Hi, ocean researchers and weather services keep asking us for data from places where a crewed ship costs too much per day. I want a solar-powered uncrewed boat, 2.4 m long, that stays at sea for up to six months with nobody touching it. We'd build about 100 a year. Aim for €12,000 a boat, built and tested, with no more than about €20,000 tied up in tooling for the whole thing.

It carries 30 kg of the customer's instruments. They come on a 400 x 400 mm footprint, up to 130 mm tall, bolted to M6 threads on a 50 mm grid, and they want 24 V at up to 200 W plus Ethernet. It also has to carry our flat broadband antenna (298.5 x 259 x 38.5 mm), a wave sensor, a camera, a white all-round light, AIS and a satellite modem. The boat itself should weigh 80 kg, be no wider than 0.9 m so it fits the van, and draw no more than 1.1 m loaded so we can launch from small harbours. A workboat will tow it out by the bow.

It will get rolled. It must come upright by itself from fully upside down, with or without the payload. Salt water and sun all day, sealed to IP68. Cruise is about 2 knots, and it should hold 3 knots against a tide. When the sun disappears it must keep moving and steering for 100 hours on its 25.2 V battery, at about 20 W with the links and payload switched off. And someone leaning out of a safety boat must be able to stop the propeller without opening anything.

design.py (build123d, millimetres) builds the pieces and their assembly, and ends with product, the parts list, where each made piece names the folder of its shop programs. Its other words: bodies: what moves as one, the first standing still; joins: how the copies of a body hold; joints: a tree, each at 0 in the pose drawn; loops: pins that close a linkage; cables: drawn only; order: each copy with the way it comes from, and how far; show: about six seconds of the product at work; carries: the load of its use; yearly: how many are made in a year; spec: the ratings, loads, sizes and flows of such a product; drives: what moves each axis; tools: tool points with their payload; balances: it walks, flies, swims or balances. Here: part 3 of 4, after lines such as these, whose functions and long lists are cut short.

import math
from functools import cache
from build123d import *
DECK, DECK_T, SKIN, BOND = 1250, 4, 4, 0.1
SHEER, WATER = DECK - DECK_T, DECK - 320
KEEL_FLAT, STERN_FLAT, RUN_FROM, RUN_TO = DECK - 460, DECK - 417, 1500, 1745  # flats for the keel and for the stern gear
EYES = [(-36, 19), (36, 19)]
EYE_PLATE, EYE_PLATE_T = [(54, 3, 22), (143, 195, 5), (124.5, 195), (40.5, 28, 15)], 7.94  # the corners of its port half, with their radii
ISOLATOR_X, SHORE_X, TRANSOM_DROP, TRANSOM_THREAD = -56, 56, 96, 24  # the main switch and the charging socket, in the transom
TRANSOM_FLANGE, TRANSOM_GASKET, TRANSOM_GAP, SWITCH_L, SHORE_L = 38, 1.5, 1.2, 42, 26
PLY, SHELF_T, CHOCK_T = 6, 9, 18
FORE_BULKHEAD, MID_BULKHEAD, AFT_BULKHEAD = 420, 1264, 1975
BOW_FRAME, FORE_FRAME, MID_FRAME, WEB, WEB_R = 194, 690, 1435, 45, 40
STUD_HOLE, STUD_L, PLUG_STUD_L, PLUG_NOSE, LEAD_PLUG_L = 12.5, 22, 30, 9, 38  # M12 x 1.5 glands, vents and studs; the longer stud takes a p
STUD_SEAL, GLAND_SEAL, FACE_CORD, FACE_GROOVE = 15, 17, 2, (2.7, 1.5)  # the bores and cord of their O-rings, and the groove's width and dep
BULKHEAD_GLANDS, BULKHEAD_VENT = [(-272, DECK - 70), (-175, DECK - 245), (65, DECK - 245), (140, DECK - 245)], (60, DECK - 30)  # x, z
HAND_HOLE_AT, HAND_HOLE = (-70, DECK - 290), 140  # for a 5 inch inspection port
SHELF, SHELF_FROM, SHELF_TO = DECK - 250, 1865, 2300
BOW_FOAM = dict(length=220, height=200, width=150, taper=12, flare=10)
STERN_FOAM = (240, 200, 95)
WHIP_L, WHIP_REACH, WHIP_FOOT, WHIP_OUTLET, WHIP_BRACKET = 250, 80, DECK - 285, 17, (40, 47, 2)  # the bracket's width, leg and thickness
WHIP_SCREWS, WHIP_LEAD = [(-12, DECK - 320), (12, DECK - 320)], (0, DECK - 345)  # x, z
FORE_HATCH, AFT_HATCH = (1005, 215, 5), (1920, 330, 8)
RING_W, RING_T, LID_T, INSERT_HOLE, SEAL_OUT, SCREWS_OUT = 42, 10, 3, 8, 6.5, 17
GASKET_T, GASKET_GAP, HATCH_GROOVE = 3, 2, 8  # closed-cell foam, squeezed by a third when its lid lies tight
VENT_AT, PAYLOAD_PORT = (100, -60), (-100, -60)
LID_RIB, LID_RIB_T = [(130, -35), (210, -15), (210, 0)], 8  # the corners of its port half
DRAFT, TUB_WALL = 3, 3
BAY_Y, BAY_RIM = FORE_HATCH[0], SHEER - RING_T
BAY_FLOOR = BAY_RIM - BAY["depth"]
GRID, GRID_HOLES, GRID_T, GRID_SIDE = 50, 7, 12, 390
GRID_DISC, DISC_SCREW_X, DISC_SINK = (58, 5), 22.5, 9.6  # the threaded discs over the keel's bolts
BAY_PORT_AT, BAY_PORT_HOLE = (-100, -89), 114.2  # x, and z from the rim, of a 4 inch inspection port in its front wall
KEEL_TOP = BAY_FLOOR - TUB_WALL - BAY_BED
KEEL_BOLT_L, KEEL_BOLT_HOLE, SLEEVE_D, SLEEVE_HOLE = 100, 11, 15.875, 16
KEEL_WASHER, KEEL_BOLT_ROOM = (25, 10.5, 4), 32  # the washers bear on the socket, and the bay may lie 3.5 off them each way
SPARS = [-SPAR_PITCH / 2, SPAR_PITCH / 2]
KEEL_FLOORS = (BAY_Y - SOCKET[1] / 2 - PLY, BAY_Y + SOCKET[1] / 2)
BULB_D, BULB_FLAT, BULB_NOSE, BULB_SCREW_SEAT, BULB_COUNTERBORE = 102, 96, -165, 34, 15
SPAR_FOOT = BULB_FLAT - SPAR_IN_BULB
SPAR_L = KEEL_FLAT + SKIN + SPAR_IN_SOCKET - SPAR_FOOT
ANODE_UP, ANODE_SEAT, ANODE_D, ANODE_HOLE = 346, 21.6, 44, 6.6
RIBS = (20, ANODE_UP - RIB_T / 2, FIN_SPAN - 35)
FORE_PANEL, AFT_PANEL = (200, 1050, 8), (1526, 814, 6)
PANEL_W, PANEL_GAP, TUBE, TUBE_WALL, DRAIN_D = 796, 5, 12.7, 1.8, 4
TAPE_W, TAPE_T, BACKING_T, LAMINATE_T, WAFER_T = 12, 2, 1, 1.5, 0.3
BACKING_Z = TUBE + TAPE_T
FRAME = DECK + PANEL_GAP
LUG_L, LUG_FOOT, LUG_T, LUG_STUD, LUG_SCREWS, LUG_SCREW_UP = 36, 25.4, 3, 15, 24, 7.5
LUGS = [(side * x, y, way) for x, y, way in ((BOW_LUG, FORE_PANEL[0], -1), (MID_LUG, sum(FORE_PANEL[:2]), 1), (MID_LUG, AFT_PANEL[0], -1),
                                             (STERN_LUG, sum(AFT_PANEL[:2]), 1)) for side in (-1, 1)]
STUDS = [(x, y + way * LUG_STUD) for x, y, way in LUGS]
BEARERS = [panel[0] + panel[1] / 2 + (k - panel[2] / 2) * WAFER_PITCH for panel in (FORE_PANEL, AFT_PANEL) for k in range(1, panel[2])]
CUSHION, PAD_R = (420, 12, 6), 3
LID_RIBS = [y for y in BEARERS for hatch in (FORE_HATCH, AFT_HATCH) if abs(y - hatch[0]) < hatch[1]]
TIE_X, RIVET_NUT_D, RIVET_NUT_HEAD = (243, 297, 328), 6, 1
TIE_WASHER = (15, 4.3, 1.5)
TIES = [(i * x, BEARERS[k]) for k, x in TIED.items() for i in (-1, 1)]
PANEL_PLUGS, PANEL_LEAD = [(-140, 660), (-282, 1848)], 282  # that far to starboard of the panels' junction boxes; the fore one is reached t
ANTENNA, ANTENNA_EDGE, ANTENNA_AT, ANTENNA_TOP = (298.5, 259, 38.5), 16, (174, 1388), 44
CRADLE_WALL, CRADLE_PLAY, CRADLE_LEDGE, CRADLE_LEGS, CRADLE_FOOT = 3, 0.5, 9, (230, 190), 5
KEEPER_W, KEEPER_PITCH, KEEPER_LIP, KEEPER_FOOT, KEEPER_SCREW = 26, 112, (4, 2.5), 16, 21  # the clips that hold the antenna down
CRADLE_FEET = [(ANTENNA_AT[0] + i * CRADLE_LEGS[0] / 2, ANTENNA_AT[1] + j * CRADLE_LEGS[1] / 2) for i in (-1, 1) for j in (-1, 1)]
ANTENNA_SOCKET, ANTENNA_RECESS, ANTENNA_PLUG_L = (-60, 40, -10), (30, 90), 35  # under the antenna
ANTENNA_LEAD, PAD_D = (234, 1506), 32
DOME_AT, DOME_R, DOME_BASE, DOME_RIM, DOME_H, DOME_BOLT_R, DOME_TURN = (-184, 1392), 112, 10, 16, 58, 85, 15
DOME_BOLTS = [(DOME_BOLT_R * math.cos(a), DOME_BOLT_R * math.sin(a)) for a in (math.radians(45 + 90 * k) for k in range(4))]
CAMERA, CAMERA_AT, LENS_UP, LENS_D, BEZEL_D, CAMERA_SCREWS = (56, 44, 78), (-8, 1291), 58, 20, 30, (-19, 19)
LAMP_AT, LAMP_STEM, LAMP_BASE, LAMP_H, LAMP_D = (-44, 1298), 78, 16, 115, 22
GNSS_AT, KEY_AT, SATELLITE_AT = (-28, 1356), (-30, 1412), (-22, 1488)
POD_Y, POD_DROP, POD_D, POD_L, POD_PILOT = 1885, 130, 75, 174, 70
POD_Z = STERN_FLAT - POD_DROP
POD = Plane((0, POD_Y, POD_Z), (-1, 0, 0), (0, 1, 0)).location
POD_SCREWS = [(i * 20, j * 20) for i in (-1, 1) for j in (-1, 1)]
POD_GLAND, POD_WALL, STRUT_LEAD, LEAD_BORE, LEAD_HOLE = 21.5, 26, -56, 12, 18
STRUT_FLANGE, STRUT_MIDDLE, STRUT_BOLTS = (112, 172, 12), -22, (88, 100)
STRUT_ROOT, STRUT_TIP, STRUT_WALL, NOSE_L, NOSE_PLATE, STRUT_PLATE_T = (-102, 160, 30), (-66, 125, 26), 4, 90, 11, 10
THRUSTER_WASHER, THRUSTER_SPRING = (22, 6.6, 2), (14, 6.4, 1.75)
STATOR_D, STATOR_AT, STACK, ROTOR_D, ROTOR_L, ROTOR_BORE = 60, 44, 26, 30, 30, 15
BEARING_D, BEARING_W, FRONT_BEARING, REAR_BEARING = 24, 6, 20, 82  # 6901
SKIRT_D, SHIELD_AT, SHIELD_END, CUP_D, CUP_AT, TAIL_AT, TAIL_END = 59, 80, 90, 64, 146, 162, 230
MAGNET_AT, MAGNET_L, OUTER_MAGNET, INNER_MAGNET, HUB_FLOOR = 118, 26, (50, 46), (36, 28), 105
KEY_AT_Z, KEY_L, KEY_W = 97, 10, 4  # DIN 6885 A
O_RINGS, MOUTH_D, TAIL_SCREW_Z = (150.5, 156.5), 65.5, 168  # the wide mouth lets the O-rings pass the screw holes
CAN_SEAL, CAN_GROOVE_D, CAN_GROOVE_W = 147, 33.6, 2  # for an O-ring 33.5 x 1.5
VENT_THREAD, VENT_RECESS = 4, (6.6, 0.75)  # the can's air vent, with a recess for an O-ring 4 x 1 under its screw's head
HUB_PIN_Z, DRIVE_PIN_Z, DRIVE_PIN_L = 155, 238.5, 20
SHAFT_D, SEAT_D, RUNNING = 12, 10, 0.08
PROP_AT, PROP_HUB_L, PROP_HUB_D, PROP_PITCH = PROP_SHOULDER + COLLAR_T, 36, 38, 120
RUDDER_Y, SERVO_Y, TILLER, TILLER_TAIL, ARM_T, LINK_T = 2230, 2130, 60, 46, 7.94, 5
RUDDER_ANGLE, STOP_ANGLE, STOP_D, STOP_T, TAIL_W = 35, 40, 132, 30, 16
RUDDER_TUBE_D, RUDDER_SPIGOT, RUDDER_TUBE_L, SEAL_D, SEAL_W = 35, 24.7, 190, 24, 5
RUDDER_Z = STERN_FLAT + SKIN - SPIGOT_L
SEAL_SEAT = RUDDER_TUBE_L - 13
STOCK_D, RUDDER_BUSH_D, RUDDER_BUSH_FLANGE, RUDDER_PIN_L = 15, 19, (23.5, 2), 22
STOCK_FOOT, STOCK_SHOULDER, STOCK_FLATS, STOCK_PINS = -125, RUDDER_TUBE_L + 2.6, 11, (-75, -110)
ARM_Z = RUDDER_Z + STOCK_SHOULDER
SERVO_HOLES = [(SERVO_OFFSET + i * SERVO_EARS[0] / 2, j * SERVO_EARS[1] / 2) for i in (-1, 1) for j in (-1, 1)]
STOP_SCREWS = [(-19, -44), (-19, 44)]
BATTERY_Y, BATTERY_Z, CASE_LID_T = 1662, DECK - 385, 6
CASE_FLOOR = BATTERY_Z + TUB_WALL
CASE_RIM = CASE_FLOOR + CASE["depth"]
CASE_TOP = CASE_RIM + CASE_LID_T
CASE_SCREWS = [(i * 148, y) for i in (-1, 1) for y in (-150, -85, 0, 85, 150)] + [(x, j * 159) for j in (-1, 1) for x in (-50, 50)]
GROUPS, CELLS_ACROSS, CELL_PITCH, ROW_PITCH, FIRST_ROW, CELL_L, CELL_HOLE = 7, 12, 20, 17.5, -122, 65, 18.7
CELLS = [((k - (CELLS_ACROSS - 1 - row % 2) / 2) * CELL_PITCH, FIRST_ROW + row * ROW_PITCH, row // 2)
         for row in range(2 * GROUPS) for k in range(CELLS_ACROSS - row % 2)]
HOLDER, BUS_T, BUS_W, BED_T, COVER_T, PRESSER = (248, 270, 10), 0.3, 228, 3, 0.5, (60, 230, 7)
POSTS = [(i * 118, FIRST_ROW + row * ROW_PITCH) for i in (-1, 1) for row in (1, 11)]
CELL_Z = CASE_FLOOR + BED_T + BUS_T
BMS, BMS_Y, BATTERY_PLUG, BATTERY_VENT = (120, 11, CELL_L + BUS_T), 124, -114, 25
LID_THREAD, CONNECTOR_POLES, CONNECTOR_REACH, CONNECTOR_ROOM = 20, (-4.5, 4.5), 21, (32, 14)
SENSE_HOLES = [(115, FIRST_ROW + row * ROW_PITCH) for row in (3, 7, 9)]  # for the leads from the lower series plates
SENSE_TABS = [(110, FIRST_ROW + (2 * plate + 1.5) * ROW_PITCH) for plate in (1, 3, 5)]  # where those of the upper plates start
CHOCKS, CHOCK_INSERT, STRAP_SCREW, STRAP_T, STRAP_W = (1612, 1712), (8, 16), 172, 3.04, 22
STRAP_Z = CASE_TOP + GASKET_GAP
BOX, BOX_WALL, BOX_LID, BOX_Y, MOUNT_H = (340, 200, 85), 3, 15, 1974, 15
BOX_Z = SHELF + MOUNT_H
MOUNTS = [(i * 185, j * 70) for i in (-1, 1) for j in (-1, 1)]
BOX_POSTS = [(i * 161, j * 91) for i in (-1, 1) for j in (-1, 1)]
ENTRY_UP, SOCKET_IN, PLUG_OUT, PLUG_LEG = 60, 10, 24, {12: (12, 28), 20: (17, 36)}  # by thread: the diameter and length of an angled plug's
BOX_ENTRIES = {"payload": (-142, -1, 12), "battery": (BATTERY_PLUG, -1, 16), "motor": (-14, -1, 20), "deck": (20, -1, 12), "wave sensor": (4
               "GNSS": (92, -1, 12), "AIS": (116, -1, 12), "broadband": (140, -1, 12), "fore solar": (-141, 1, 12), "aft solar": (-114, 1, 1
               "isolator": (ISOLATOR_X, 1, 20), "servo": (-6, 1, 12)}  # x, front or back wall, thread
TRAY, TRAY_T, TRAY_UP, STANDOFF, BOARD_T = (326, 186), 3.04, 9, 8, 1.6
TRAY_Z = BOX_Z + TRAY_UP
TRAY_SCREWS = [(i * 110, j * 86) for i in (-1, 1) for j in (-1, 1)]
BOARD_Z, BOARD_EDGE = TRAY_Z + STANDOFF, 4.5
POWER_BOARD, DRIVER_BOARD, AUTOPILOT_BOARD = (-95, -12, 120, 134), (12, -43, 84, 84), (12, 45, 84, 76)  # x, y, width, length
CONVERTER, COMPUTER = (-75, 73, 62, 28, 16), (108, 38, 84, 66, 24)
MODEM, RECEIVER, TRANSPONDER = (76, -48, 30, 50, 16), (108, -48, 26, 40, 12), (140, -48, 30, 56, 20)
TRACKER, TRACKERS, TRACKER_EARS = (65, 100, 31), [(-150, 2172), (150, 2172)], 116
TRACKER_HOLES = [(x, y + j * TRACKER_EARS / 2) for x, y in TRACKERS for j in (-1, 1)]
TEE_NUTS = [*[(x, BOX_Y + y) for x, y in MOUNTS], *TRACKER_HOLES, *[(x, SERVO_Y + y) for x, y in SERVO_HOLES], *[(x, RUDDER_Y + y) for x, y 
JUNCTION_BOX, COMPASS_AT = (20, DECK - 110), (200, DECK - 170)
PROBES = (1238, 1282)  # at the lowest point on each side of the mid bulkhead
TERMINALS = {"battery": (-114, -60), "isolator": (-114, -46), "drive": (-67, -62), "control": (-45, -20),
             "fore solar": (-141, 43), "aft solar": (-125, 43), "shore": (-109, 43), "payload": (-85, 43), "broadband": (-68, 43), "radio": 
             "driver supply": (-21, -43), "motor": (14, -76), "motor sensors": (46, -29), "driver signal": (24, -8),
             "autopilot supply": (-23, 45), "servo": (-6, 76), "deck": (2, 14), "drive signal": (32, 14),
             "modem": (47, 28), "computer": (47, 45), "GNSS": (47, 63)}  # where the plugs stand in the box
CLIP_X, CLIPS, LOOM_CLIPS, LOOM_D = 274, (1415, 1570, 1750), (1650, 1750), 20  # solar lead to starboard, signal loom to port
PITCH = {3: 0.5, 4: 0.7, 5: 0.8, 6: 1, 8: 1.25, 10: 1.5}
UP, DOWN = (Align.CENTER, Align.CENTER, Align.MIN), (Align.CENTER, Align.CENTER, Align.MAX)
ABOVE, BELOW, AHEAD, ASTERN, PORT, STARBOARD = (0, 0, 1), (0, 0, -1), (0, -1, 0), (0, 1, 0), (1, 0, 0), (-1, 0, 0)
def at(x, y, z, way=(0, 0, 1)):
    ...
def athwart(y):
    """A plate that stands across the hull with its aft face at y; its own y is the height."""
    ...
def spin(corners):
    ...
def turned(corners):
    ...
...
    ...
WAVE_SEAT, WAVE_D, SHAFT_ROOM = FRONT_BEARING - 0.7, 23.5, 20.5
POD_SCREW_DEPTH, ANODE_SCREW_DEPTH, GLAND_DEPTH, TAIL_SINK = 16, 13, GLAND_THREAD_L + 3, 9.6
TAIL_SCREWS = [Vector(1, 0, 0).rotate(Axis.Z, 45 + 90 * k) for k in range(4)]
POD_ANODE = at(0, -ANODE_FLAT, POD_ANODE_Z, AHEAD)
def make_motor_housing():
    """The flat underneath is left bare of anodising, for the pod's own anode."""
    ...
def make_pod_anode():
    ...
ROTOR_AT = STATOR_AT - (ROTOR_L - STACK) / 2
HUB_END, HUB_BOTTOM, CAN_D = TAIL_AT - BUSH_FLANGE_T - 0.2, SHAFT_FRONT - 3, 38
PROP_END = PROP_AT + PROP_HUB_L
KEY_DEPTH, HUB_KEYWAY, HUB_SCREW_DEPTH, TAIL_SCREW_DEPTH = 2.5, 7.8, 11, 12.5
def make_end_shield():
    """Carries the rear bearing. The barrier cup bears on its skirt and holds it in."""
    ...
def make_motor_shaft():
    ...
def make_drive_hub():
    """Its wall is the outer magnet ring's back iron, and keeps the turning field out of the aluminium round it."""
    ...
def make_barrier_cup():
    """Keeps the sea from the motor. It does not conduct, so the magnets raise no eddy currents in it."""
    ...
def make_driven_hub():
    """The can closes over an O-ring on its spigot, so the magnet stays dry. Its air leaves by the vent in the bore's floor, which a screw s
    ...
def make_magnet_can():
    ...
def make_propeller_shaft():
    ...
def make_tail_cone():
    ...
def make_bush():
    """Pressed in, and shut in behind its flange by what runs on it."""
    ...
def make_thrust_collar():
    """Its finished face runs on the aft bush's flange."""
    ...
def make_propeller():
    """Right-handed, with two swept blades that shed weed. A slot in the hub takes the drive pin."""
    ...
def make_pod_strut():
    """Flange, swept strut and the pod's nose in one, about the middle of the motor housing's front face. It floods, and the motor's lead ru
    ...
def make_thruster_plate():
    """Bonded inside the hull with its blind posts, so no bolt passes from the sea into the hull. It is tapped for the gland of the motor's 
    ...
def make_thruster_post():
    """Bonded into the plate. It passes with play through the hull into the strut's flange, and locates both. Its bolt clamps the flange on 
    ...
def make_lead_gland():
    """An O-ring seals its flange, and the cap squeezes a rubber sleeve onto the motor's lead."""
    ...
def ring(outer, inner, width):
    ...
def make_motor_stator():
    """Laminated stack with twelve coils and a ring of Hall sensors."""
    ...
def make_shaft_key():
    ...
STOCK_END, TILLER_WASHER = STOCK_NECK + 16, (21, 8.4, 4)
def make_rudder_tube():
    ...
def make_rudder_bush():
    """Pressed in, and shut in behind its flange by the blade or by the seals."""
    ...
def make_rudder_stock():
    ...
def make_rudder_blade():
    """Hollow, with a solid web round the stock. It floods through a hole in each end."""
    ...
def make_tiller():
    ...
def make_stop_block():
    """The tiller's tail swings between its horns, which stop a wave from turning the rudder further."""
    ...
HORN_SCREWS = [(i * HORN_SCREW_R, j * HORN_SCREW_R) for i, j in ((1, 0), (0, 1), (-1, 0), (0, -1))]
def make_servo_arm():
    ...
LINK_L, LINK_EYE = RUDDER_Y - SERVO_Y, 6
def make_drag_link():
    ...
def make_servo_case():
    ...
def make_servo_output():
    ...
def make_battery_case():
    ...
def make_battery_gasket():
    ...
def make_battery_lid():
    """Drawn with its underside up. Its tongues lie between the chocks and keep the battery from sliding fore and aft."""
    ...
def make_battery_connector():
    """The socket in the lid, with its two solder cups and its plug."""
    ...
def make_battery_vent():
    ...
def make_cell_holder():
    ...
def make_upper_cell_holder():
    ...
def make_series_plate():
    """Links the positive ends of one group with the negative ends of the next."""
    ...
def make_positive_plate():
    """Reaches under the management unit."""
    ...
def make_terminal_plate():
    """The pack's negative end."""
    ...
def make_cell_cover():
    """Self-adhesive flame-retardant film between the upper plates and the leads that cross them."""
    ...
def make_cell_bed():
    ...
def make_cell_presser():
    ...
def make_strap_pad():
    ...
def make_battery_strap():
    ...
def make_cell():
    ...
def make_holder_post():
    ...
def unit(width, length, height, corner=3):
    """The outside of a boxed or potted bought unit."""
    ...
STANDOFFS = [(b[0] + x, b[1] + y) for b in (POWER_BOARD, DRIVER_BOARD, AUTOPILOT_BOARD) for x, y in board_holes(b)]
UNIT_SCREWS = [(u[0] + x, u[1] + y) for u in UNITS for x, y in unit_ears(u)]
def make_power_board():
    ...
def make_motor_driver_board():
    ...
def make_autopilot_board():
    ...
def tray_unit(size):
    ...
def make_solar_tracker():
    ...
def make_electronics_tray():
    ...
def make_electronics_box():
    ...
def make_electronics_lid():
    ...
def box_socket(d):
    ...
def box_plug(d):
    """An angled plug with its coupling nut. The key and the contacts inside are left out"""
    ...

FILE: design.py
@cache
def make_rubber_mount():
    return turned([(0, -9), (5, -9), (5, 0), (15, 0), (15, MOUNT_H), (5, MOUNT_H), (5, MOUNT_H - 8), (0, MOUNT_H - 8)])


@cache
def make_tee_nut():
    return turned([(5, -1.2), (15, -1.2), (15, 0), (6.5, 0), (6.5, 8), (5, 8)])


@cache
def deck_connector(length=STUD_L):
    return turned([*stud(length), (26, 0), (24, 14, -2), (0, 14)])


@cache
def vent(length=STUD_L):
    return turned([*stud(length), (24, 0), (24, 7, -2), (0, 7)])


def make_payload_connector():
    return turned([*stud(PLUG_STUD_L), (24, 0), (24, 4), (16, 4), (16, 14), (11, 14), (11, 6), (0, 6)])


@cache
def make_lead_plug():
    """A straight plug with its coupling nut. The key and the contacts inside are left out"""
    return turned([(12, 0), (16, 0), (16, LEAD_PLUG_L - 8, -2), (9, LEAD_PLUG_L), (0, LEAD_PLUG_L), (0, PLUG_NOSE), (12, PLUG_NOSE)])


@cache
def cable_clip(d):
    with BuildPart() as clip:
        Box(20, 14, 2, align=DOWN)
        with Locations(at(0, 0, -3 - d / 2, ASTERN)):
            Cylinder(d / 2 + 1.5, 8)
            Cylinder(d / 2, 8, mode=Mode.SUBTRACT)
    return clip.part


def inspection_port(hole):
    """The frame, with its lid screwed in."""
    clear, flange = hole - 13, hole + 30
    with BuildPart() as port:
        spin([(clear, -18), (hole - 0.3, -18, 1), (hole - 0.3, 0), (flange, 0), (flange, 5, -3), (clear - 17, 5), (clear - 21, -8), (0, -8), (0, -11), (clear, -11)])
        with Locations((0, 0, -8)):
            Box(clear - 15, 10, 13, align=UP)
    return port.part


@cache
def make_rivet_nut():
    """Without the collar that setting raises inside the tube"""
    return turned([(4.6, -RIVET_NUT_HEAD), (9, -RIVET_NUT_HEAD), (9, 0), (RIVET_NUT_D, 0), (RIVET_NUT_D, 8), (4, 8), (4, 2), (4.6, 2)])


def make_anode():
    return turned([(ANODE_HOLE, 0), (ANODE_D, 0), (ANODE_D - 6, 12, -5), (12, 12), (12, 5), (ANODE_HOLE, 5)])


# Standard parts

def hexagon(across, height):
    with BuildPart() as prism:
        with BuildSketch():
            RegularPolygon(across / 2, 6, major_radius=False)
        extrude(amount=height)
    return prism.part


def screw(head, d, length, key):
    top = head[-1][1]
    with BuildPart() as piece:
        spin([(0, -length), (d, -length, d / 10), (d, 0), *head])
        add(Pos(0, 0, 0.45 * top) * hexagon(key, top), mode=Mode.SUBTRACT)
    return piece.part


@cache
def cap_screw(d, length):
    head, key = {3: (5.5, 2.5), 4: (7, 3), 5: (8.5, 4), 6: (10, 5), 8: (13, 6)}[d]
    return screw([(head, 0), (head, d, d / 10), (0, d)], d, length, key)


@cache
def button_screw(d, length):
    head, key = {3: (5.7, 2), 4: (7.6, 2.5), 5: (9.5, 3)}[d]
    return screw([(head, 0), (head, 0.2 * d, -0.2 * d), (0.8 * d, 0.55 * d), (0, 0.55 * d)], d, length, key)


@cache
def countersunk_screw(d, length):
    head = 2.24 * d
    with BuildPart() as piece:
        spin([(0, -length), (d, -length, d / 10), (d, (d - head) / 2), (head, 0), (0, 0)])
        add(Pos(0, 0, -0.4 * d) * hexagon(0.625 * d, d), mode=Mode.SUBTRACT)
    return piece.part


@cache
def shoulder_screw():
    head = LINK_T + 1
    with BuildPart() as piece:
        spin([(0, -6), (5, -6, 0.5), (5, 0), (LINK_EYE - 0.05, 0), (LINK_EYE - 0.05, head), (10, head), (10, head + 4.5, 0.5), (0, head + 4.5)])
        add(Pos(0, 0, head + 2) * hexagon(3, 4), mode=Mode.SUBTRACT)
    return piece.part


@cache
def keel_bolt():
    with BuildPart() as bolt:
        spin([(0, -KEEL_BOLT_L), (10, -KEEL_BOLT_L, 0.6), (10, 0), (0, 0)])
        add(hexagon(16, 6.4))
    return bolt.part


@cache
def nut(d, across, height, collar=0):
    with BuildPart() as piece:
        add(hexagon(across, height))
        if collar:
            spin([(0, height), (0.94 * across, height), (0.8 * across, height + collar), (0, height + collar)])
        Hole(d / 2)
    return piece.part


@cache
def dome_nut():
    with BuildPart() as piece:
        add(hexagon(10, 4.8))
        spin([(0, 4.8), (9.5, 4.8), (9.5, 12, -4.5), (0, 12)])
        Cylinder(3, 7.2, align=UP, mode=Mode.SUBTRACT)
    return piece.part


@cache
def washer(d):
    return ring(*{4: (9, 4.3, 0.8), 5: (10, 5.3, 1), 6: (12, 6.4, 1.6), 8: (16, 8.4, 1.6), 10: (20, 10.5, 2), 12: (24, 13, 2.5)}[d])


@cache
def insert(d, length, outside=None):
    return turned([(d, -length), (outside or d + 1, -length), (outside or d + 1, 0), (d, 0)])


@cache
def spring_pin(d, length):
    return turned([(0.6 * d, 0), (d, 0, 0.3), (d, length, 0.3), (0.6 * d, length)])


@cache
def gland(d, length=8):
    across, cap, top, hole = {12: (15, 16.7, 22, 6.6), 16: (19, 21.2, 25, 9.5)}[d]
    with BuildPart() as piece:
        spin([(0, -length), (d, -length), (d, 0), (d - 0.8, 0), (d - 0.8, 5.5), (cap, 5.5), (cap, top - 5), (d - 0.5, top), (0, top)])
        add(hexagon(across, 3.5))
        Hole(hole / 2)
    return piece.part


def bearing_outer_ring():
    """With the balls and the seals, which lie 0.3 under its faces."""
    return turned([(20.2, 0), (BEARING_D, 0), (BEARING_D, BEARING_W), (20.2, BEARING_W), (20.2, BEARING_W - 0.3), (15.9, BEARING_W - 0.3), (15.9, 0.3), (20.2, 0.3)])


# Places

def panel_at(panel, z):
    return Pos(0, panel[0] + panel[1] / 2, FRAME + z)


def rails(panel):
    return [panel_at(panel, TUBE / 2) * Pos(i * (PANEL_W - TUBE) / 2, 0) * Rot(0, 0, i * 90) for i in (-1, 1)]


def end_bar(panel, end):
    return panel_at(panel, TUBE / 2) * Pos(0, end * (panel[1] - TUBE) / 2) * Rot(0, 0, 90 + end * 90)


def group_y(group):
    return first_row(group) + ROW_PITCH / 2


def first_row(group):
    return BATTERY_Y + FIRST_ROW + 2 * group * ROW_PITCH


def on_deck(place, z=0, way=(0, 0, 1)):
    return at(*place, DECK + z, way)


def under_deck(place):
    return at(*place, SHEER, BELOW)


def in_box(place, z):
    return Pos(place[0], BOX_Y + place[1], z)


def on_box(entry):
    """On the box's wall. The front plugs hang down, clear of the battery's way out, and the back ones stand up."""
    x, side, _ = BOX_ENTRIES[entry]
    return Plane((x, BOX_Y + side * BOX[1] / 2, BOX_Z + ENTRY_UP), STARBOARD, (0, side, 0)).location


def in_pod(z, way=(0, 0, 1)):
    return POD * at(0, 0, z, way)


CROSS_TUBES = [*[end_bar(panel, end) for panel in (FORE_PANEL, AFT_PANEL) for end in (-1, 1)], *[Pos(0, y, FRAME + TUBE / 2) for y in BEARERS]]
LUG_PLACES = [Pos(x, y, FRAME) * Rot(0, 0, 90 - 90 * way) for x, y, way in LUGS]
HATCH_SCREWS = [(x, hatch[0] + y) for hatch in (FORE_HATCH, AFT_HATCH) for x, y in hatch_screws(hatch)]
VENTS = [(VENT_AT[0], hatch[0] + VENT_AT[1]) for hatch in (FORE_HATCH, AFT_HATCH)]
STRUT_UNDER = STERN_FLAT - STRUT_FLANGE[2]
THRUSTER_PLATE_TOP = STERN_FLAT + SKIN + STRUT_PLATE_T
STUD_FITTINGS = [*PANEL_PLUGS, GNSS_AT, KEY_AT, SATELLITE_AT, ANTENNA_LEAD]
RUDDER = Pos(0, RUDDER_Y, RUDDER_Z)
DOME = on_deck(DOME_AT) * Rot(0, 0, DOME_TURN)
LENS = at(CAMERA_AT[0], CAMERA_AT[1] - CAMERA[1] / 2, DECK + LENS_UP, AHEAD)
ANODE = at(ANODE_SEAT, BAY_Y + SPARS[0], BULB_FLAT + ANODE_UP, PORT)
BATTERY = Pos(0, BATTERY_Y, 0)
BUS_Z = [CELL_Z - BUS_T, CELL_Z + CELL_L]
MID_AFT_FACE = MID_BULKHEAD + PLY
KEEPER_PLACES = [on_deck(ANTENNA_AT) * place for place in KEEPERS]
EYE_PLATE_Z = SHEER - SKIN - BOND - EYE_PLATE_T
PORT_AT = (PAYLOAD_PORT[0], FORE_HATCH[0] + PAYLOAD_PORT[1])
PAYLOAD_SEAT = Pos(0, BAY_Y, BAY_RIM) * BAY_SOCKET
BULKHEAD_VENTS = [athwart(y + PLY) * at(*BULKHEAD_VENT, 0, BELOW) for y in (FORE_BULKHEAD, MID_BULKHEAD)]
STUD_SEATS = [*[on_deck(place) for place in STUD_FITTINGS], *[Pos(x, y, SHEER + LID_T) for x, y in (*VENTS, PORT_AT)], PAYLOAD_SEAT, *BULKHEAD_VENTS]
LEAD_PLUGS = [seat * at(0, 0, PLUG_NOSE - PLUG_STUD_L, BELOW) for seat in (*[on_deck(place) for place in PANEL_PLUGS], PAYLOAD_SEAT)]
LEAD_GLANDS = [POD * at(0, POD_GLAND, 0, BELOW), Pos(0, POD_Y + STRUT_LEAD, THRUSTER_PLATE_TOP)]
GLANDS = [*[(x, MID_BULKHEAD, z) for x, z in BULKHEAD_GLANDS], (WHIP_LEAD[0], FORE_BULKHEAD, WHIP_LEAD[1])]  # on the bulkheads' forward faces
IN_GROOVE = Pos(0, 0, FACE_GROOVE[1] / 2)
OFF_STRINGER = [-Plane(STRINGERS[0]).x_dir, Plane(STRINGERS[1]).x_dir]
POWER_ENTRIES, COAX_ENTRIES = ("motor", "isolator"), ("Iridium", "GNSS", "AIS")
SMALL_ENTRIES = [entry for entry in BOX_ENTRIES if entry not in ("battery", *POWER_ENTRIES, *COAX_ENTRIES)]

if __name__ == "__main__":
    standoff, spacer, tie_spacer = ring(4.2, 3, STANDOFF), ring(18, 8.4, PANEL_GAP), ring(15, 4.3, PANEL_GAP - RIVET_NUT_HEAD)
    inner_race, outer_race, lip_seal = ring(15.8, SHAFT_D, BEARING_W), bearing_outer_ring(), ring(SEAL_D, STOCK_D - 0.5, SEAL_W)
    tie_washer, wide_washer, spar_seal, cup_seal = ring(*TIE_WASHER), ring(18, 6.4, 1.6), o_ring(18, 2.5), o_ring(61, 2)
    stud_seal, gland_seal, stud_nut = o_ring(STUD_SEAL, FACE_CORD), o_ring(GLAND_SEAL, FACE_CORD), nut(12, 18, 10.8, 3.6)
    assembly = Compound(children=[
        Location() * make_hull(),  # Hull-1
        Pos(0, 0, SHEER) * make_deck(),  # Deck-1
        athwart(FORE_BULKHEAD + PLY) * make_fore_bulkhead(),  # Fore bulkhead-1
        athwart(MID_AFT_FACE) * make_mid_bulkhead(),  # Mid bulkhead-1
        athwart(AFT_BULKHEAD + PLY) * make_aft_bulkhead(),  # Aft bulkhead-1
        athwart(KEEL_FLOORS[0] + PLY) * make_fore_keel_floor(),  # Fore keel floor-1
        athwart(KEEL_FLOORS[1] + PLY) * make_aft_keel_floor(),  # Aft keel floor-1
        athwart(CHOCKS[0] + CHOCK_T / 2) * make_fore_battery_chock(),  # Fore battery chock-1
        athwart(CHOCKS[1] + CHOCK_T / 2) * make_aft_battery_chock(),  # Aft battery chock-1
        athwart(BOW_FRAME + PLY) * make_bow_frame(),  # Bow frame-1

        athwart(FORE_FRAME + PLY) * make_fore_frame(),  # Fore frame-1
        athwart(MID_FRAME + PLY) * make_mid_frame(),  # Mid frame-1
        *[place * make_fore_stringer() for place in STRINGERS],  # Fore stringer
        *[place * make_aft_stringer() for place in STRINGERS],  # Aft stringer
        *[Pos(i * STRAP_SCREW, y, STRAP_Z) * insert(5, 12, CHOCK_INSERT[0]) for y in CHOCKS for i in (-1, 1)],  # Chock insert
        Pos(0, 0, SHELF - SHELF_T) * make_stern_shelf(),  # Stern shelf-1
        Location() * make_frame_bedding(),  # Frame bedding-1
        Location() * make_bow_frame_bedding(),  # Bow frame bedding-1
        *[Pos(x, y, SHELF - SHELF_T) * make_tee_nut() for x, y in TEE_NUTS],  # Tee nut
        Pos(0, FORE_BULKHEAD - BOW_FOAM["length"] / 2, DECK - 210) * make_bow_buoyancy_foam(),  # Bow buoyancy foam-1
        Pos(0, AFT_BULKHEAD + PLY + STERN_FOAM[1] / 2, STERN_FLAT + 75) * make_stern_buoyancy_foam(),  # Stern buoyancy foam-1
        Pos(0, BOW_FRAME, WHIP_FOOT) * make_ais_antenna(),  # AIS antenna-1
        *[at(x, BOW_FRAME + PLY, z, ASTERN) * button_screw(4, 16) for x, z in WHIP_SCREWS],  # Whip screw
        *[at(x, BOW_FRAME - WHIP_BRACKET[2], z, AHEAD) * nut(4, 7, 3.2, 1.8) for x, z in WHIP_SCREWS],  # Whip locknut
        *[on_deck(place) * make_eye_bolt() for place in EYES],  # Eye bolt
        Pos(0, 0, EYE_PLATE_Z) * make_eye_plate(),  # Eye plate-1
        ISOLATOR * make_main_switch(),  # Main switch-1
        SHORE * make_shore_socket(),  # Shore socket-1
        *[place * ring(TRANSOM_FLANGE - 1, TRANSOM_HOLE, TRANSOM_GASKET) for place in (ISOLATOR, SHORE)],  # Transom gasket
        *[place * at(0, 0, -SKIN, BELOW) * nut(TRANSOM_THREAD, 32, 6) for place in (ISOLATOR, SHORE)],  # Transom nut

        Pos(0, FORE_HATCH[0], SHEER) * make_fore_hatch_ring(),  # Fore hatch ring-1
        Pos(0, AFT_HATCH[0], SHEER) * make_aft_hatch_ring(),  # Aft hatch ring-1
        Pos(0, FORE_HATCH[0], SHEER - GASKET_GAP) * make_fore_hatch_gasket(),  # Fore hatch gasket-1
        Pos(0, AFT_HATCH[0], SHEER - GASKET_GAP) * make_aft_hatch_gasket(),  # Aft hatch gasket-1
        Pos(0, FORE_HATCH[0], SHEER) * make_fore_hatch_lid(),  # Fore hatch lid-1
        Pos(0, AFT_HATCH[0], SHEER) * make_aft_hatch_lid(),  # Aft hatch lid-1
        *[athwart(y + LID_RIB_T / 2) * Pos(0, SHEER) * make_lid_rib() for y in LID_RIBS],  # Lid rib
        *[Pos(x, y, SHEER) * insert(5, 7) for x, y in HATCH_SCREWS],  # Hatch insert
        *[Pos(x, y, SHEER + LID_T) * button_screw(5, 10) for x, y in HATCH_SCREWS],  # Hatch screw, nylon patch
        *[Pos(x, y, SHEER + LID_T) * vent() for x, y in VENTS],  # Membrane vent
        *[under_deck(place) * stud_nut for place in VENTS],  # Vent nut
        Pos(*PORT_AT, SHEER + LID_T) * deck_connector(),  # Payload port-1
        under_deck(PORT_AT) * stud_nut,  # Payload port nut-1
        *[place * vent(15) for place in BULKHEAD_VENTS],  # Bulkhead vent
        *[athwart(y) * Pos(*BULKHEAD_VENT) * nut(12, 18, 6) for y in (FORE_BULKHEAD, MID_BULKHEAD)],  # Bulkhead vent nut
        athwart(MID_AFT_FACE) * at(*HAND_HOLE_AT, 0, BELOW) * inspection_port(HAND_HOLE),  # Inspection port-1
        Pos(0, BAY_Y, BAY_RIM) * make_payload_bay(),  # Payload bay-1
        Pos(0, BAY_Y, BAY_FLOOR) * make_payload_floor(),  # Payload floor-1
        Pos(0, BAY_Y, BAY_RIM) * BAY_PORT * inspection_port(BAY_PORT_HOLE),  # Bay port-1
        Pos(0, BAY_Y, KEEL_TOP) * make_bay_bedding(),  # Bay bedding-1
        *[Pos(x, BAY_Y + y, BAY_FLOOR + GRID_T - GRID_DISC[1]) * insert(4, 6) for x, y in DISC_SCREWS],  # Disc insert
        *[Pos(0, BAY_Y + y, BAY_FLOOR + GRID_T) * make_grid_disc() for y in SPARS],  # Grid disc
        *[Pos(x, BAY_Y + y, BAY_FLOOR + GRID_T - (DISC_SINK - 2.24 * 4) / 2) * countersunk_screw(4, 10) for x, y in DISC_SCREWS],  # Disc screw, nylon patch
        PAYLOAD_SEAT * make_payload_connector(),  # Payload connector-1
        PAYLOAD_SEAT * at(0, 0, -TUB_WALL, BELOW) * stud_nut,  # Payload connector nut-1
        *[seat * IN_GROOVE * stud_seal for seat in STUD_SEATS],  # Stud O-ring
        *[place * make_lead_plug() for place in LEAD_PLUGS],  # Lead plug

        Pos(0, BAY_Y, KEEL_FLAT + SKIN) * make_keel_socket(),  # Keel socket-1
        *[Pos(0, BAY_Y + y, SPAR_FOOT) * make_keel_spar() for y in SPARS],  # Keel spar
        Pos(0, BAY_Y, BULB_FLAT + RIBS[0]) * make_lower_fin_rib(),  # Lower fin rib-1
        Pos(0, BAY_Y, BULB_FLAT + RIBS[1]) * make_middle_fin_rib(),  # Middle fin rib-1
        Pos(0, BAY_Y, BULB_FLAT + RIBS[2]) * make_upper_fin_rib(),  # Upper fin rib-1
        Pos(0, BAY_Y, BULB_FLAT) * make_port_fin_skin(),  # Port fin skin-1
        Pos(0, BAY_Y, BULB_FLAT) * make_starboard_fin_skin(),  # Starboard fin skin-1
        Pos(0, BAY_Y, BULB_D / 2) * make_ballast_bulb(),  # Ballast bulb-1
        *[at(0, BAY_Y + y, BULB_SCREW_SEAT, BELOW) * cap_screw(8, 40) for y in SPARS],  # Bulb screw, nylon patch
        *[Pos(0, BAY_Y + y, SPAR_FOOT + z) * spar_seal for y in SPARS for z in SPAR_GROOVES],  # Spar O-ring
        *[Pos(0, BAY_Y + y, SPAR_FOOT + SPAR_L) * make_keel_sleeve() for y in SPARS],  # Keel sleeve
        *[Pos(0, BAY_Y + y, KEEL_TOP) * ring(*KEEL_WASHER) for y in SPARS],  # Keel washer
        *[Pos(0, BAY_Y + y, KEEL_TOP + KEEL_WASHER[2]) * keel_bolt() for y in SPARS],  # Keel bolt, nylon patch
        ANODE * make_anode(),  # Anode-1
        ANODE * Pos(0, 0, 5) * cap_screw(6, 30),  # Anode screw, nylon patch-1

        *[place * make_fore_panel_rail() for place in rails(FORE_PANEL)],  # Fore panel rail
        *[place * make_aft_panel_rail() for place in rails(AFT_PANEL)],  # Aft panel rail
        end_bar(FORE_PANEL, -1) * make_bow_end_bar(),  # Bow end bar-1
        *[place * make_mid_end_bar() for place in (end_bar(FORE_PANEL, 1), end_bar(AFT_PANEL, -1))],  # Mid end bar
        end_bar(AFT_PANEL, 1) * make_stern_end_bar(),  # Stern end bar-1
        *[Pos(0, y, FRAME + TUBE / 2) * make_cross_bearer() for y in BEARERS],  # Cross bearer
        *[Pos(x, y, FRAME) * make_rivet_nut() for x, y in TIES],  # Rivet nut
        *[on_deck(place) * tie_spacer for place in TIES],  # Bearer spacer
        *[at(x, y, SHEER - SKIN, BELOW) * tie_washer for x, y in TIES],  # Bearer washer
        *[at(x, y, SHEER - SKIN - TIE_WASHER[2], BELOW) * button_screw(4, 20) for x, y in TIES],  # Bearer screw, nylon patch
        *[Pos(0, y, FRAME - CUSHION[2]) * make_bearer_cushion() for y in BEARERS],  # Bearer cushion
        *[place * tape(FORE_PANEL[1] - 2) for place in rails(FORE_PANEL)],  # Fore rail tape
        *[place * tape(AFT_PANEL[1] - 2) for place in rails(AFT_PANEL)],  # Aft rail tape
        *[place * tape(PANEL_W - 2 * TUBE - 2) for place in CROSS_TUBES],  # Cross tape
        panel_at(FORE_PANEL, BACKING_Z) * make_fore_backing_board(),  # Fore backing board-1
        panel_at(AFT_PANEL, BACKING_Z) * make_aft_backing_board(),  # Aft backing board-1
        panel_at(FORE_PANEL, BACKING_Z + BACKING_T) * laminate(FORE_PANEL),  # Fore solar panel-1
        panel_at(AFT_PANEL, BACKING_Z + BACKING_T) * laminate(AFT_PANEL),  # Aft solar panel-1
        panel_at(FORE_PANEL, BACKING_Z + BACKING_T + LAMINATE_T) * wafers(FORE_PANEL),  # Fore solar wafers-1
        panel_at(AFT_PANEL, BACKING_Z + BACKING_T + LAMINATE_T) * wafers(AFT_PANEL),  # Aft solar wafers-1
        *[place * make_panel_lug() for place in LUG_PLACES],  # Panel lug
        *[place * at(i * LUG_SCREWS / 2, LUG_T, LUG_SCREW_UP, ASTERN) * button_screw(4, 25) for place in LUG_PLACES for i in (-1, 1)],  # Lug screw
        *[place * at(i * LUG_SCREWS / 2, -TUBE, LUG_SCREW_UP, AHEAD) * nut(4, 7, 3.2, 1.8) for place in LUG_PLACES for i in (-1, 1)],  # Lug locknut
        *[on_deck(place) * spacer for place in STUDS],  # Lug spacer
        *[at(x, y, SHEER - SKIN, BELOW) * washer(6) for x, y in STUDS[2:]],  # Flange washer
        *[at(x, y, SHEER - SKIN - 1.6, BELOW) * cap_screw(6, 40) for x, y in STUDS[2:]],  # Lug bolt
        *[at(x, y, EYE_PLATE_Z, BELOW) * cap_screw(6, 30) for x, y in STUDS[:2]],  # Bow lug bolt
        *[Pos(x, y, FRAME + LUG_T) * wide_washer for x, y in STUDS],  # Lug washer
        *[Pos(x, y, FRAME + LUG_T + 1.6) * dome_nut() for x, y in STUDS[:2]],  # Dome nut, thread lock
        *[Pos(x, y, FRAME + LUG_T + 1.6) * nut(6, 10, 5.2, 1.8) for x, y in STUDS[2:]],  # Panel locknut
        *[on_deck(place) * deck_connector(PLUG_STUD_L) for place in PANEL_PLUGS],  # Panel connector

        *[Pos(x, y, SHEER) * make_backing_pad() for x, y in CRADLE_FEET],  # Backing pad
        *[Pos(x, y, SHEER) * insert(5, 7) for x, y in CRADLE_FEET],  # Pad insert
        on_deck(ANTENNA_AT) * make_antenna_cradle(),  # Antenna cradle-1
        *[on_deck(place, CRADLE_FOOT) * button_screw(5, 16) for place in CRADLE_FEET],  # Cradle screw, nylon patch
        *[place * at(0, 0, KEEPER_SCREW, PORT) * insert(4, 6) for place in KEEPER_PLACES],  # Keeper insert
        *[place * make_antenna_keeper() for place in KEEPER_PLACES],  # Antenna keeper
        *[place * at(CRADLE_WALL, 0, KEEPER_SCREW, PORT) * button_screw(4, 10) for place in KEEPER_PLACES],  # Keeper screw, nylon patch
        on_deck(ANTENNA_AT, CRADLE_SEAT) * make_broadband_antenna(),  # Broadband antenna-1
        on_deck(ANTENNA_AT, CRADLE_SEAT) * at(*ANTENNA_SOCKET, ASTERN) * make_antenna_plug(),  # Antenna plug-1
        on_deck(ANTENNA_LEAD) * deck_connector(),  # Antenna connector-1
        on_deck(DOME_AT) * make_wave_sensor_base(),  # Wave sensor base-1
        DOME * make_wave_sensor_dome(),  # Wave sensor dome-1
        DOME * make_wave_sensor_chassis(),  # Wave sensor chassis-1
        *[DOME * Rot(0, 0, 90 * k) * make_wave_sensor_latch() for k in range(4)],  # Wave sensor latch
        *[under_deck((DOME_AT[0] + x, DOME_AT[1] + y)) * button_screw(5, 12) for x, y in DOME_BOLTS],  # Wave sensor screw
        on_deck(CAMERA_AT) * make_camera_housing(),  # Camera housing-1
        *[on_deck((CAMERA_AT[0] + x, CAMERA_AT[1]), 0, BELOW) * insert(4, 6) for x in CAMERA_SCREWS],  # Camera insert
        *[under_deck((CAMERA_AT[0] + x, CAMERA_AT[1])) * button_screw(4, 12) for x in CAMERA_SCREWS],  # Camera screw
        LENS * make_camera(),  # Camera-1
        LENS * make_camera_lens(),  # Camera lens-1
        on_deck(LAMP_AT) * make_lamp_stem(),  # Lamp stem-1
        on_deck(LAMP_AT) * make_lamp_base(),  # Lamp base-1
        on_deck(LAMP_AT) * make_lamp_lens(),  # Lamp lens-1
        under_deck(LAMP_AT) * nut(8, 13, 6.8, 2.4),  # Lamp locknut-1
        on_deck(GNSS_AT) * make_gnss_antenna(),  # GNSS antenna-1
        on_deck(KEY_AT) * make_key_switch(),  # Stop switch-1
        on_deck(KEY_AT) * make_key_keeper(),  # Stop switch keeper-1
        on_deck(KEY_AT) * make_magnetic_key(),  # Magnetic key-1
        on_deck(SATELLITE_AT) * make_satellite_antenna(),  # Satellite antenna-1
        *[under_deck(place) * stud_nut for place in STUD_FITTINGS],  # Deck nut
        *[Pos(-CLIP_X, y, SHEER) * cable_clip(6) for y in CLIPS],  # Cable clip
        *[Pos(CLIP_X, y, SHEER) * cable_clip(LOOM_D) for y in LOOM_CLIPS],  # Loom clip
        *[at(x, y + PLY, z, ASTERN) * gland(12, 15) for x, y, z in GLANDS],  # Bulkhead gland
        *[at(*place, AHEAD) * nut(12, 18, 6) for place in GLANDS],  # Gland nut
        athwart(MID_AFT_FACE) * at(*JUNCTION_BOX, 0, BELOW) * unit(110, 50, 60),  # Junction box-1
        athwart(MID_AFT_FACE) * at(*COMPASS_AT, 0, BELOW) * unit(44, 44, 18, 20),  # Compass-1
        *[Pos(0, y, KEEL_FLAT + SKIN) * unit(30, 20, 10) for y in PROBES],  # Leak probe

        Pos(0, POD_Y, POD_Z) * make_pod_strut(),  # Pod strut-1
        Pos(0, POD_Y + STRUT_MIDDLE, STERN_FLAT + SKIN) * make_thruster_plate(),  # Thruster plate-1
        *[Pos(x, y, THRUSTER_PLATE_TOP) * make_thruster_post() for x, y in THRUSTER_POSTS],  # Thruster post
        *[at(x, y, STRUT_UNDER, BELOW) * ring(*THRUSTER_WASHER) for x, y in THRUSTER_POSTS],  # Thruster washer
        *[at(x, y, STRUT_UNDER - THRUSTER_WASHER[2], BELOW) * ring(*THRUSTER_SPRING) for x, y in THRUSTER_POSTS],  # Thruster spring washer
        *[at(x, y, STRUT_UNDER - THRUSTER_WASHER[2] - THRUSTER_SPRING[2], BELOW) * cap_screw(6, 20) for x, y in THRUSTER_POSTS],  # Thruster bolt, nylon patch
        LEAD_GLANDS[1] * make_lead_gland(),  # Hull gland-1
        POD * make_motor_housing(),  # Motor housing-1
        *[POD * at(x, y, -NOSE_PLATE, BELOW) * cap_screw(5, 25) for x, y in POD_SCREWS],  # Pod screw, thread lock
        LEAD_GLANDS[0] * make_lead_gland(),  # Pod gland-1
        *[place * IN_GROOVE * gland_seal for place in LEAD_GLANDS],  # Gland O-ring
        POD * POD_ANODE * make_pod_anode(),  # Pod anode-1
        POD * POD_ANODE * Pos(0, 0, 4) * cap_screw(5, 16),  # Pod anode screw, nylon patch-1
        in_pod(STATOR_AT) * make_motor_stator(),  # Motor stator-1
        in_pod(ROTOR_AT) * ring(ROTOR_D, ROTOR_BORE, ROTOR_L),  # Motor rotor-1
        POD * make_motor_shaft(),  # Motor shaft-1
        *[in_pod(z) * inner_race for z in (FRONT_BEARING, REAR_BEARING)],  # Bearing inner ring
        *[in_pod(z) * outer_race for z in (FRONT_BEARING, REAR_BEARING)],  # Bearing outer ring
        in_pod(WAVE_SEAT) * ring(WAVE_D - 0.1, 19, FRONT_BEARING - WAVE_SEAT),  # Wave washer-1
        POD * make_end_shield(),  # End shield-1
        POD * Pos(SHAFT_D / 2 - KEY_DEPTH, 0, KEY_AT_Z) * make_shaft_key(),  # Shaft key-1
        POD * make_drive_hub(),  # Drive hub-1
        in_pod(MAGNET_AT) * ring(*OUTER_MAGNET, MAGNET_L),  # Outer magnet ring-1
        in_pod(HUB_FLOOR) * ring(18, 4.3, 1.5),  # Hub washer-1
        in_pod(HUB_FLOOR + 1.5) * button_screw(4, 12),  # Hub screw, thread lock-1
        POD * make_barrier_cup(),  # Barrier cup-1
        *[in_pod(z) * cup_seal for z in O_RINGS],  # O-ring
        POD * make_driven_hub(),  # Driven hub-1
        in_pod(MAGNET_AT) * ring(*INNER_MAGNET, MAGNET_L),  # Inner magnet ring-1
        POD * make_magnet_can(),  # Magnet can-1
        in_pod(CAN_SEAL) * o_ring(33.5, 1.5),  # Can O-ring-1
        in_pod(HUB_BOTTOM - VENT_RECESS[1] / 2) * o_ring(VENT_THREAD, 1),  # Vent O-ring-1
        in_pod(HUB_BOTTOM) * button_screw(VENT_THREAD, 6),  # Vent screw, thread lock-1
        POD * make_propeller_shaft(),  # Propeller shaft-1
        *[POD * at(-DRIVE_PIN_L / 2, 0, z, (1, 0, 0)) * spring_pin(3, DRIVE_PIN_L) for z in (HUB_PIN_Z, DRIVE_PIN_Z)],  # Drive pin
        POD * make_tail_cone(),  # Tail cone-1
        *[POD * at(*(way * (POD_D - TAIL_SINK + 2.24 * 4) / 2 + (0, 0, TAIL_SCREW_Z)), way) * countersunk_screw(4, 16) for way in TAIL_SCREWS],  # Tail screw, nylon patch
        *[place * make_bush() for place in (in_pod(TAIL_AT), in_pod(TAIL_END, BELOW))],  # Bush
        in_pod(PROP_AT, BELOW) * make_thrust_collar(),  # Thrust collar-1
        in_pod(PROP_AT) * make_propeller(),  # Propeller-1
        in_pod(PROP_END) * washer(8),  # Propeller washer-1
        in_pod(PROP_END + 1.6) * nut(8, 13, 6.8, 2.4),  # Propeller locknut-1

        RUDDER * make_rudder_tube(),  # Rudder tube-1
        *[place * make_rudder_bush() for place in (RUDDER, RUDDER * at(0, 0, SEAL_SEAT, BELOW))],  # Rudder bush
        *[RUDDER * Pos(0, 0, SEAL_SEAT + RUDDER_BUSH_FLANGE[1] + k * SEAL_W) * lip_seal for k in range(2)],  # Lip seal
        RUDDER * Pos(0, 0, RUDDER_TUBE_L) * ring(32, 15.5, 2.5),  # Rudder thrust washer-1
        RUDDER * make_rudder_stock(),  # Rudder stock-1
        RUDDER * make_rudder_blade(),  # Rudder blade-1
        *[RUDDER * at(-RUDDER_PIN_L / 2, 0, z, (1, 0, 0)) * spring_pin(4, RUDDER_PIN_L) for z in STOCK_PINS],  # Rudder pin
        Pos(0, RUDDER_Y, ARM_Z) * make_tiller(),  # Tiller-1
        Pos(0, RUDDER_Y, ARM_Z + ARM_T) * ring(*TILLER_WASHER),  # Tiller washer-1
        Pos(0, RUDDER_Y, ARM_Z + ARM_T + TILLER_WASHER[2]) * nut(8, 13, 6.8, 2.4),  # Tiller locknut-1
        Pos(0, RUDDER_Y, SHELF) * make_stop_block(),  # Stop block-1
        *[Pos(x, RUDDER_Y + y, SHELF + STOP_T) * cap_screw(5, 40) for x, y in STOP_SCREWS],  # Stop screw, nylon patch
        Pos(0, SERVO_Y, SHELF) * make_servo_case(),  # Servo case-1
        Pos(0, SERVO_Y, ARM_Z) * make_servo_output(),  # Servo output-1
        *[Pos(x, SERVO_Y + y, SHELF + 3) * button_screw(5, 12) for x, y in SERVO_HOLES],  # Servo screw, thread lock
        Pos(0, SERVO_Y, ARM_Z) * make_servo_arm(),  # Servo arm-1
        *[Pos(x, SERVO_Y + y, ARM_Z + ARM_T) * button_screw(3, 12) for x, y in HORN_SCREWS],  # Arm screw, thread lock
        Pos(TILLER, SERVO_Y + LINK_L / 2, ARM_Z + ARM_T + 0.1) * make_drag_link(),  # Drag link-1
        *[Pos(TILLER, y, ARM_Z + ARM_T) * shoulder_screw() for y in (SERVO_Y, RUDDER_Y)],  # Link screw, thread lock

        BATTERY * Pos(0, 0, CASE_RIM) * make_battery_case(),  # Battery case-1
        BATTERY * Pos(0, 0, CASE_FLOOR) * make_cell_bed(),  # Cell bed-1
        BATTERY * Pos(0, 0, CELL_Z) * make_cell_holder(),  # Cell holder-1
        BATTERY * Pos(0, 0, CELL_Z + CELL_L) * Rot(0, 180, 0) * make_upper_cell_holder(),  # Upper cell holder-1
        *[BATTERY * Pos(x, y, CELL_Z + HOLDER[2]) * make_holder_post() for x, y in POSTS],  # Holder post
        *[BATTERY * place * button_screw(3, 16) for x, y in POSTS for place in (at(x, y, CELL_Z, BELOW), Pos(x, y, CELL_Z + CELL_L))],  # Holder screw
        *[BATTERY * (Pos(x, y, CELL_Z) if group % 2 else at(x, y, CELL_Z + CELL_L, BELOW)) * make_cell() for x, y, group in CELLS],  # Cell
        *[Pos(0, first_row(k), BUS_Z[k % 2]) * make_series_plate() for k in range(GROUPS - 1)],  # Series plate
        Pos(0, group_y(0), BUS_Z[1]) * Rot(0, 0, 180) * make_terminal_plate(),  # Terminal plate-1
        Pos(0, first_row(GROUPS - 1), BUS_Z[0]) * make_positive_plate(),  # Positive plate-1
        BATTERY * Pos(0, 0, BUS_Z[1] + BUS_T) * make_cell_cover(),  # Cell cover-1
        BATTERY * Pos(0, BMS_Y, CELL_Z) * unit(*BMS, 3.5),  # Battery management unit-1
        *[BATTERY * Pos(i * 75, -8, BUS_Z[1] + BUS_T + COVER_T) * make_cell_presser() for i in (-1, 1)],  # Cell presser
        BATTERY * Pos(0, 0, CASE_RIM + GASKET_GAP - GASKET_T) * make_battery_gasket(),  # Battery gasket-1
        BATTERY * Pos(0, 0, CASE_RIM) * Rot(0, 180, 0) * make_battery_lid(),  # Battery lid-1

        *[BATTERY * Pos(x, y, CASE_TOP) * button_screw(4, 16) for x, y in CASE_SCREWS],  # Case screw
        *[BATTERY * at(x, y, CASE_RIM - TUB_WALL, BELOW) * nut(4, 7, 3.2, 1.8) for x, y in CASE_SCREWS],  # Case locknut
        BATTERY * Pos(BATTERY_PLUG, BMS_Y, CASE_TOP) * make_battery_connector(),  # Battery connector-1
        BATTERY * Pos(BATTERY_VENT, BMS_Y, CASE_TOP) * make_battery_vent(),  # Battery vent-1
        *[Pos(0, y, STRAP_Z - GASKET_T) * make_strap_pad() for y in CHOCKS],  # Strap pad
        *[Pos(0, y, STRAP_Z) * make_battery_strap() for y in CHOCKS],  # Battery strap
        *[Pos(i * STRAP_SCREW, y, STRAP_Z + STRAP_T) * button_screw(5, 16) for y in CHOCKS for i in (-1, 1)],  # Strap screw, nylon patch

        *[in_box(place, SHELF) * make_rubber_mount() for place in MOUNTS],  # Rubber mount
        Pos(0, BOX_Y, BOX_Z) * make_electronics_box(),  # Electronics box-1
        *[in_box(place, BOX_Z + BOX_WALL) * button_screw(5, 10) for place in MOUNTS],  # Mount screw, nylon patch
        Pos(0, BOX_Y, BOX_Z + BOX[2]) * make_electronics_lid(),  # Electronics lid-1
        *[in_box(place, BOX_Z + BOX[2] + BOX_LID) * cap_screw(4, 25) for place in BOX_POSTS],  # Box lid screw
        *[on_box(entry) * box_socket(12) for entry in SMALL_ENTRIES],  # Box socket
        *[on_box(entry) * box_plug(12) for entry in SMALL_ENTRIES],  # Box plug
        *[on_box(entry) * box_socket(12) for entry in COAX_ENTRIES],  # Coax socket
        *[on_box(entry) * box_plug(12) for entry in COAX_ENTRIES],  # Coax plug
        *[on_box(entry) * box_socket(20) for entry in POWER_ENTRIES],  # Power socket
        *[on_box(entry) * box_plug(20) for entry in POWER_ENTRIES],  # Power plug
        on_box("battery") * gland(16),  # Supply gland-1
        Pos(0, BOX_Y, TRAY_Z) * make_electronics_tray(),  # Electronics tray-1
        *[in_box(place, TRAY_Z + TRAY_T) * button_screw(4, 8) for place in TRAY_SCREWS],  # Tray screw
        *[in_box(place, TRAY_Z) * standoff for place in STANDOFFS],  # Standoff
        in_box(POWER_BOARD, BOARD_Z) * make_power_board(),  # Power board-1
        in_box(DRIVER_BOARD, BOARD_Z) * make_motor_driver_board(),  # Motor driver board-1
        in_box(AUTOPILOT_BOARD, BOARD_Z) * make_autopilot_board(),  # Autopilot board-1
        *[in_box(place, BOARD_Z + BOARD_T) * button_screw(3, 6) for place in STANDOFFS],  # Board screw
        in_box(CONVERTER, TRAY_Z + TRAY_T) * tray_unit(CONVERTER),  # Payload converter-1
        in_box(COMPUTER, TRAY_Z + TRAY_T) * tray_unit(COMPUTER),  # Communications computer-1
        in_box(MODEM, TRAY_Z + TRAY_T) * tray_unit(MODEM),  # Satellite modem-1
        in_box(RECEIVER, TRAY_Z + TRAY_T) * tray_unit(RECEIVER),  # GNSS receiver-1
        in_box(TRANSPONDER, TRAY_Z + TRAY_T) * tray_unit(TRANSPONDER),  # AIS transponder-1
        *[in_box(place, TRAY_Z + TRAY_T + 2) * button_screw(3, 6) for place in UNIT_SCREWS],  # Unit screw
        *[Pos(x, y, SHELF) * make_solar_tracker() for x, y in TRACKERS],  # Solar charge controller
        *[Pos(x, y, SHELF + 3) * button_screw(5, 12) for x, y in TRACKER_HOLES],  # Controller screw, nylon patch
    ])


def made(name, material, finish, **more):
    return {name: {"folder": name.lower().replace(" ", "_"), "material": material, "finish": finish, **more}}


def bought(name, what, finish, material=None, grams=None, **more):
    known = {"material": material, "grams": grams}
    return {name: {"bought": what, "finish": finish, **{k: v for k, v in known.items() if v}, **more}}


def a4(name, what, **more):
    """A stainless fastener."""
    return bought(name, what, "stainless steel", "stainless steel 316", **more)


def thread(d, start, end, male=False, pitch=None):
    return {"male": male, "d": d, "pitch": pitch or PITCH.get(d, 1.5), "from": list(start), "to": list(end)}


def axial(d, start, end, male=False, places=((0, 0),)):
    return [thread(d, (x, y, start), (x, y, end), male) for x, y in places]


def copies(name, count, first=1):
    return [f"{name}-{k}" for k in range(first, first + count)]


def put(what, way=None, travel=40, **more):
    return {"put": [what] if isinstance(what, str) else what, **({"from": list(way), "travel": travel} if way else {}), **more}


def group(name, *steps):
    return {"group": name, "steps": list(steps)}


def joined(how, piece, *others):
    return [[other, piece, how] for other in others]


def lead(d, finish, *corners):
    """A cable along straight runs, with bends of 3.4 diameters."""
    points = [Vector(c) for c in corners]
    ways = [(b - a).normalized() for a, b in zip(points, points[1:])]
    through = [(points[0], ways[0])]
    for corner, before, after in zip(points[1:], ways, ways[1:]):
        back = max(3.4 * d * math.tan(math.radians(before.get_angle(after)) / 2), d)
        through += [(corner - before * back, before), (corner + after * back, after)]
    through.append((points[-1], ways[-1]))
    return {"d": d, "finish": finish, "through": [["hull", [round(v, 1) for v in p], [round(v, 3) for v in w]] for p, w in through]}


ENTRY_Z, BOX_FRONT, LOOM_Z, OVER_PLUGS = BOX_Z + ENTRY_UP, BOX_Y - BOX[1] / 2, DECK - 90, DECK - 120
LOOM = ("deck", "wave sensor", "Iridium", "GNSS", "AIS", "broadband")


def onto(target, z=ENTRY_Z, across=0):
    """The last two corners of a cable that drops onto a board's plug or a unit in the box."""
    x, y = TERMINALS[target] if target in TERMINALS else target[:2]
    top = BOARD_Z + BOARD_T if target in TERMINALS else TRAY_Z + TRAY_T + target[4]
    return (x + across, BOX_Y + y, z), (x + across, BOX_Y + y, top)


def jumper(d, finish, start, end, z, across=(0, 0)):
    return lead(d, finish, *onto(start, z, across[0])[::-1], *onto(end, z, across[1]))


def into(entry, z):
    """The last two corners of a cable that comes at height z to a plug on the box."""
    x, side, d = BOX_ENTRIES[entry]
    y = BOX_Y + side * (BOX[1] / 2 + PLUG_OUT)
    return (x, y, z), (x, y, ENTRY_Z + side * PLUG_LEG[d][1])


def behind(entry, run, across=0):
    """The first two corners of a lead from the back of one of the box's sockets."""
    x, side, _ = BOX_ENTRIES[entry]
    return [(x + across, BOX_Y + side * (BOX[1] / 2 - SOCKET_IN - k), ENTRY_Z) for k in (0, run)]


def signal_run(entry, y, z):
    """Across to port at y and z, aft through the loom's clips, down behind the battery and across to its plug."""
    place = LOOM.index(entry)
    x, level, _ = Vector(6.5, 0).rotate(Axis.Z, 60 * place) + (CLIP_X, SHEER - 3 - LOOM_D / 2)
    low = ENTRY_Z - 90 + 7 * place
    return ((x - 45, y, z), (x, LOOM_CLIPS[0] - 35, level), (x, LOOM_CLIPS[1] + 30, level), (x - 55, BOX_FRONT - PLUG_OUT, low), *into(entry, low))


def sense_lead(plate):
    """From a series plate to the management unit, beside the plates; those of the lower plates rise through the holders."""
    top, lane, end = BUS_Z[1] + BUS_T, 116 + 1.7 * plate, BATTERY_Y + BMS_Y - 4 + 1.7 * plate
    x, y = (SENSE_TABS if plate % 2 else SENSE_HOLES)[plate // 2]
    y += BATTERY_Y
    start = [(x, y, top + 0.8)] if plate % 2 else [(x - 2.5, y, CELL_Z), (x - 2.5, y, CELL_Z + 15), (x + 2, y, CELL_Z + 40), (x + 2, y, top + 3)]
    return lead(1.6, SIGNAL, *start, (lane, y + 14, top + 3), (lane, end, top + 3), (50, end, top + 0.8))


def pack_lead(finish, pole, z):
    """From the management unit's end, under the upper holder and up to one of the connector's cups."""
    x, y = BATTERY_PLUG + pole, BATTERY_Y + BMS_Y
    return lead(4, finish, (-BMS[0] / 2, y, z), (x, y, z), (x, y, CASE_TOP - CONNECTOR_REACH))


def panel_lead(x, y):
    """Its two loops lie between two bearers, and let the panel be lifted to reach the plug."""
    loops = [(x + PANEL_LEAD - 60 - 45 * k, y + 55 * ((k + end) % 2), DECK + 10) for k in range(4) for end in (0, 1)]
    return lead(5, COAX, (x + PANEL_LEAD - 29, y, DECK + 11), *loops, (x + 12, y, DECK + 9))


def from_plug(k, drop):
    """The first two corners of a lead that leaves one of the plugs under the deck or ahead of the bay."""
    return [(LEAD_PLUGS[k] * Pos(0, 0, LEAD_PLUG_L + down)).position for down in (0, drop)]
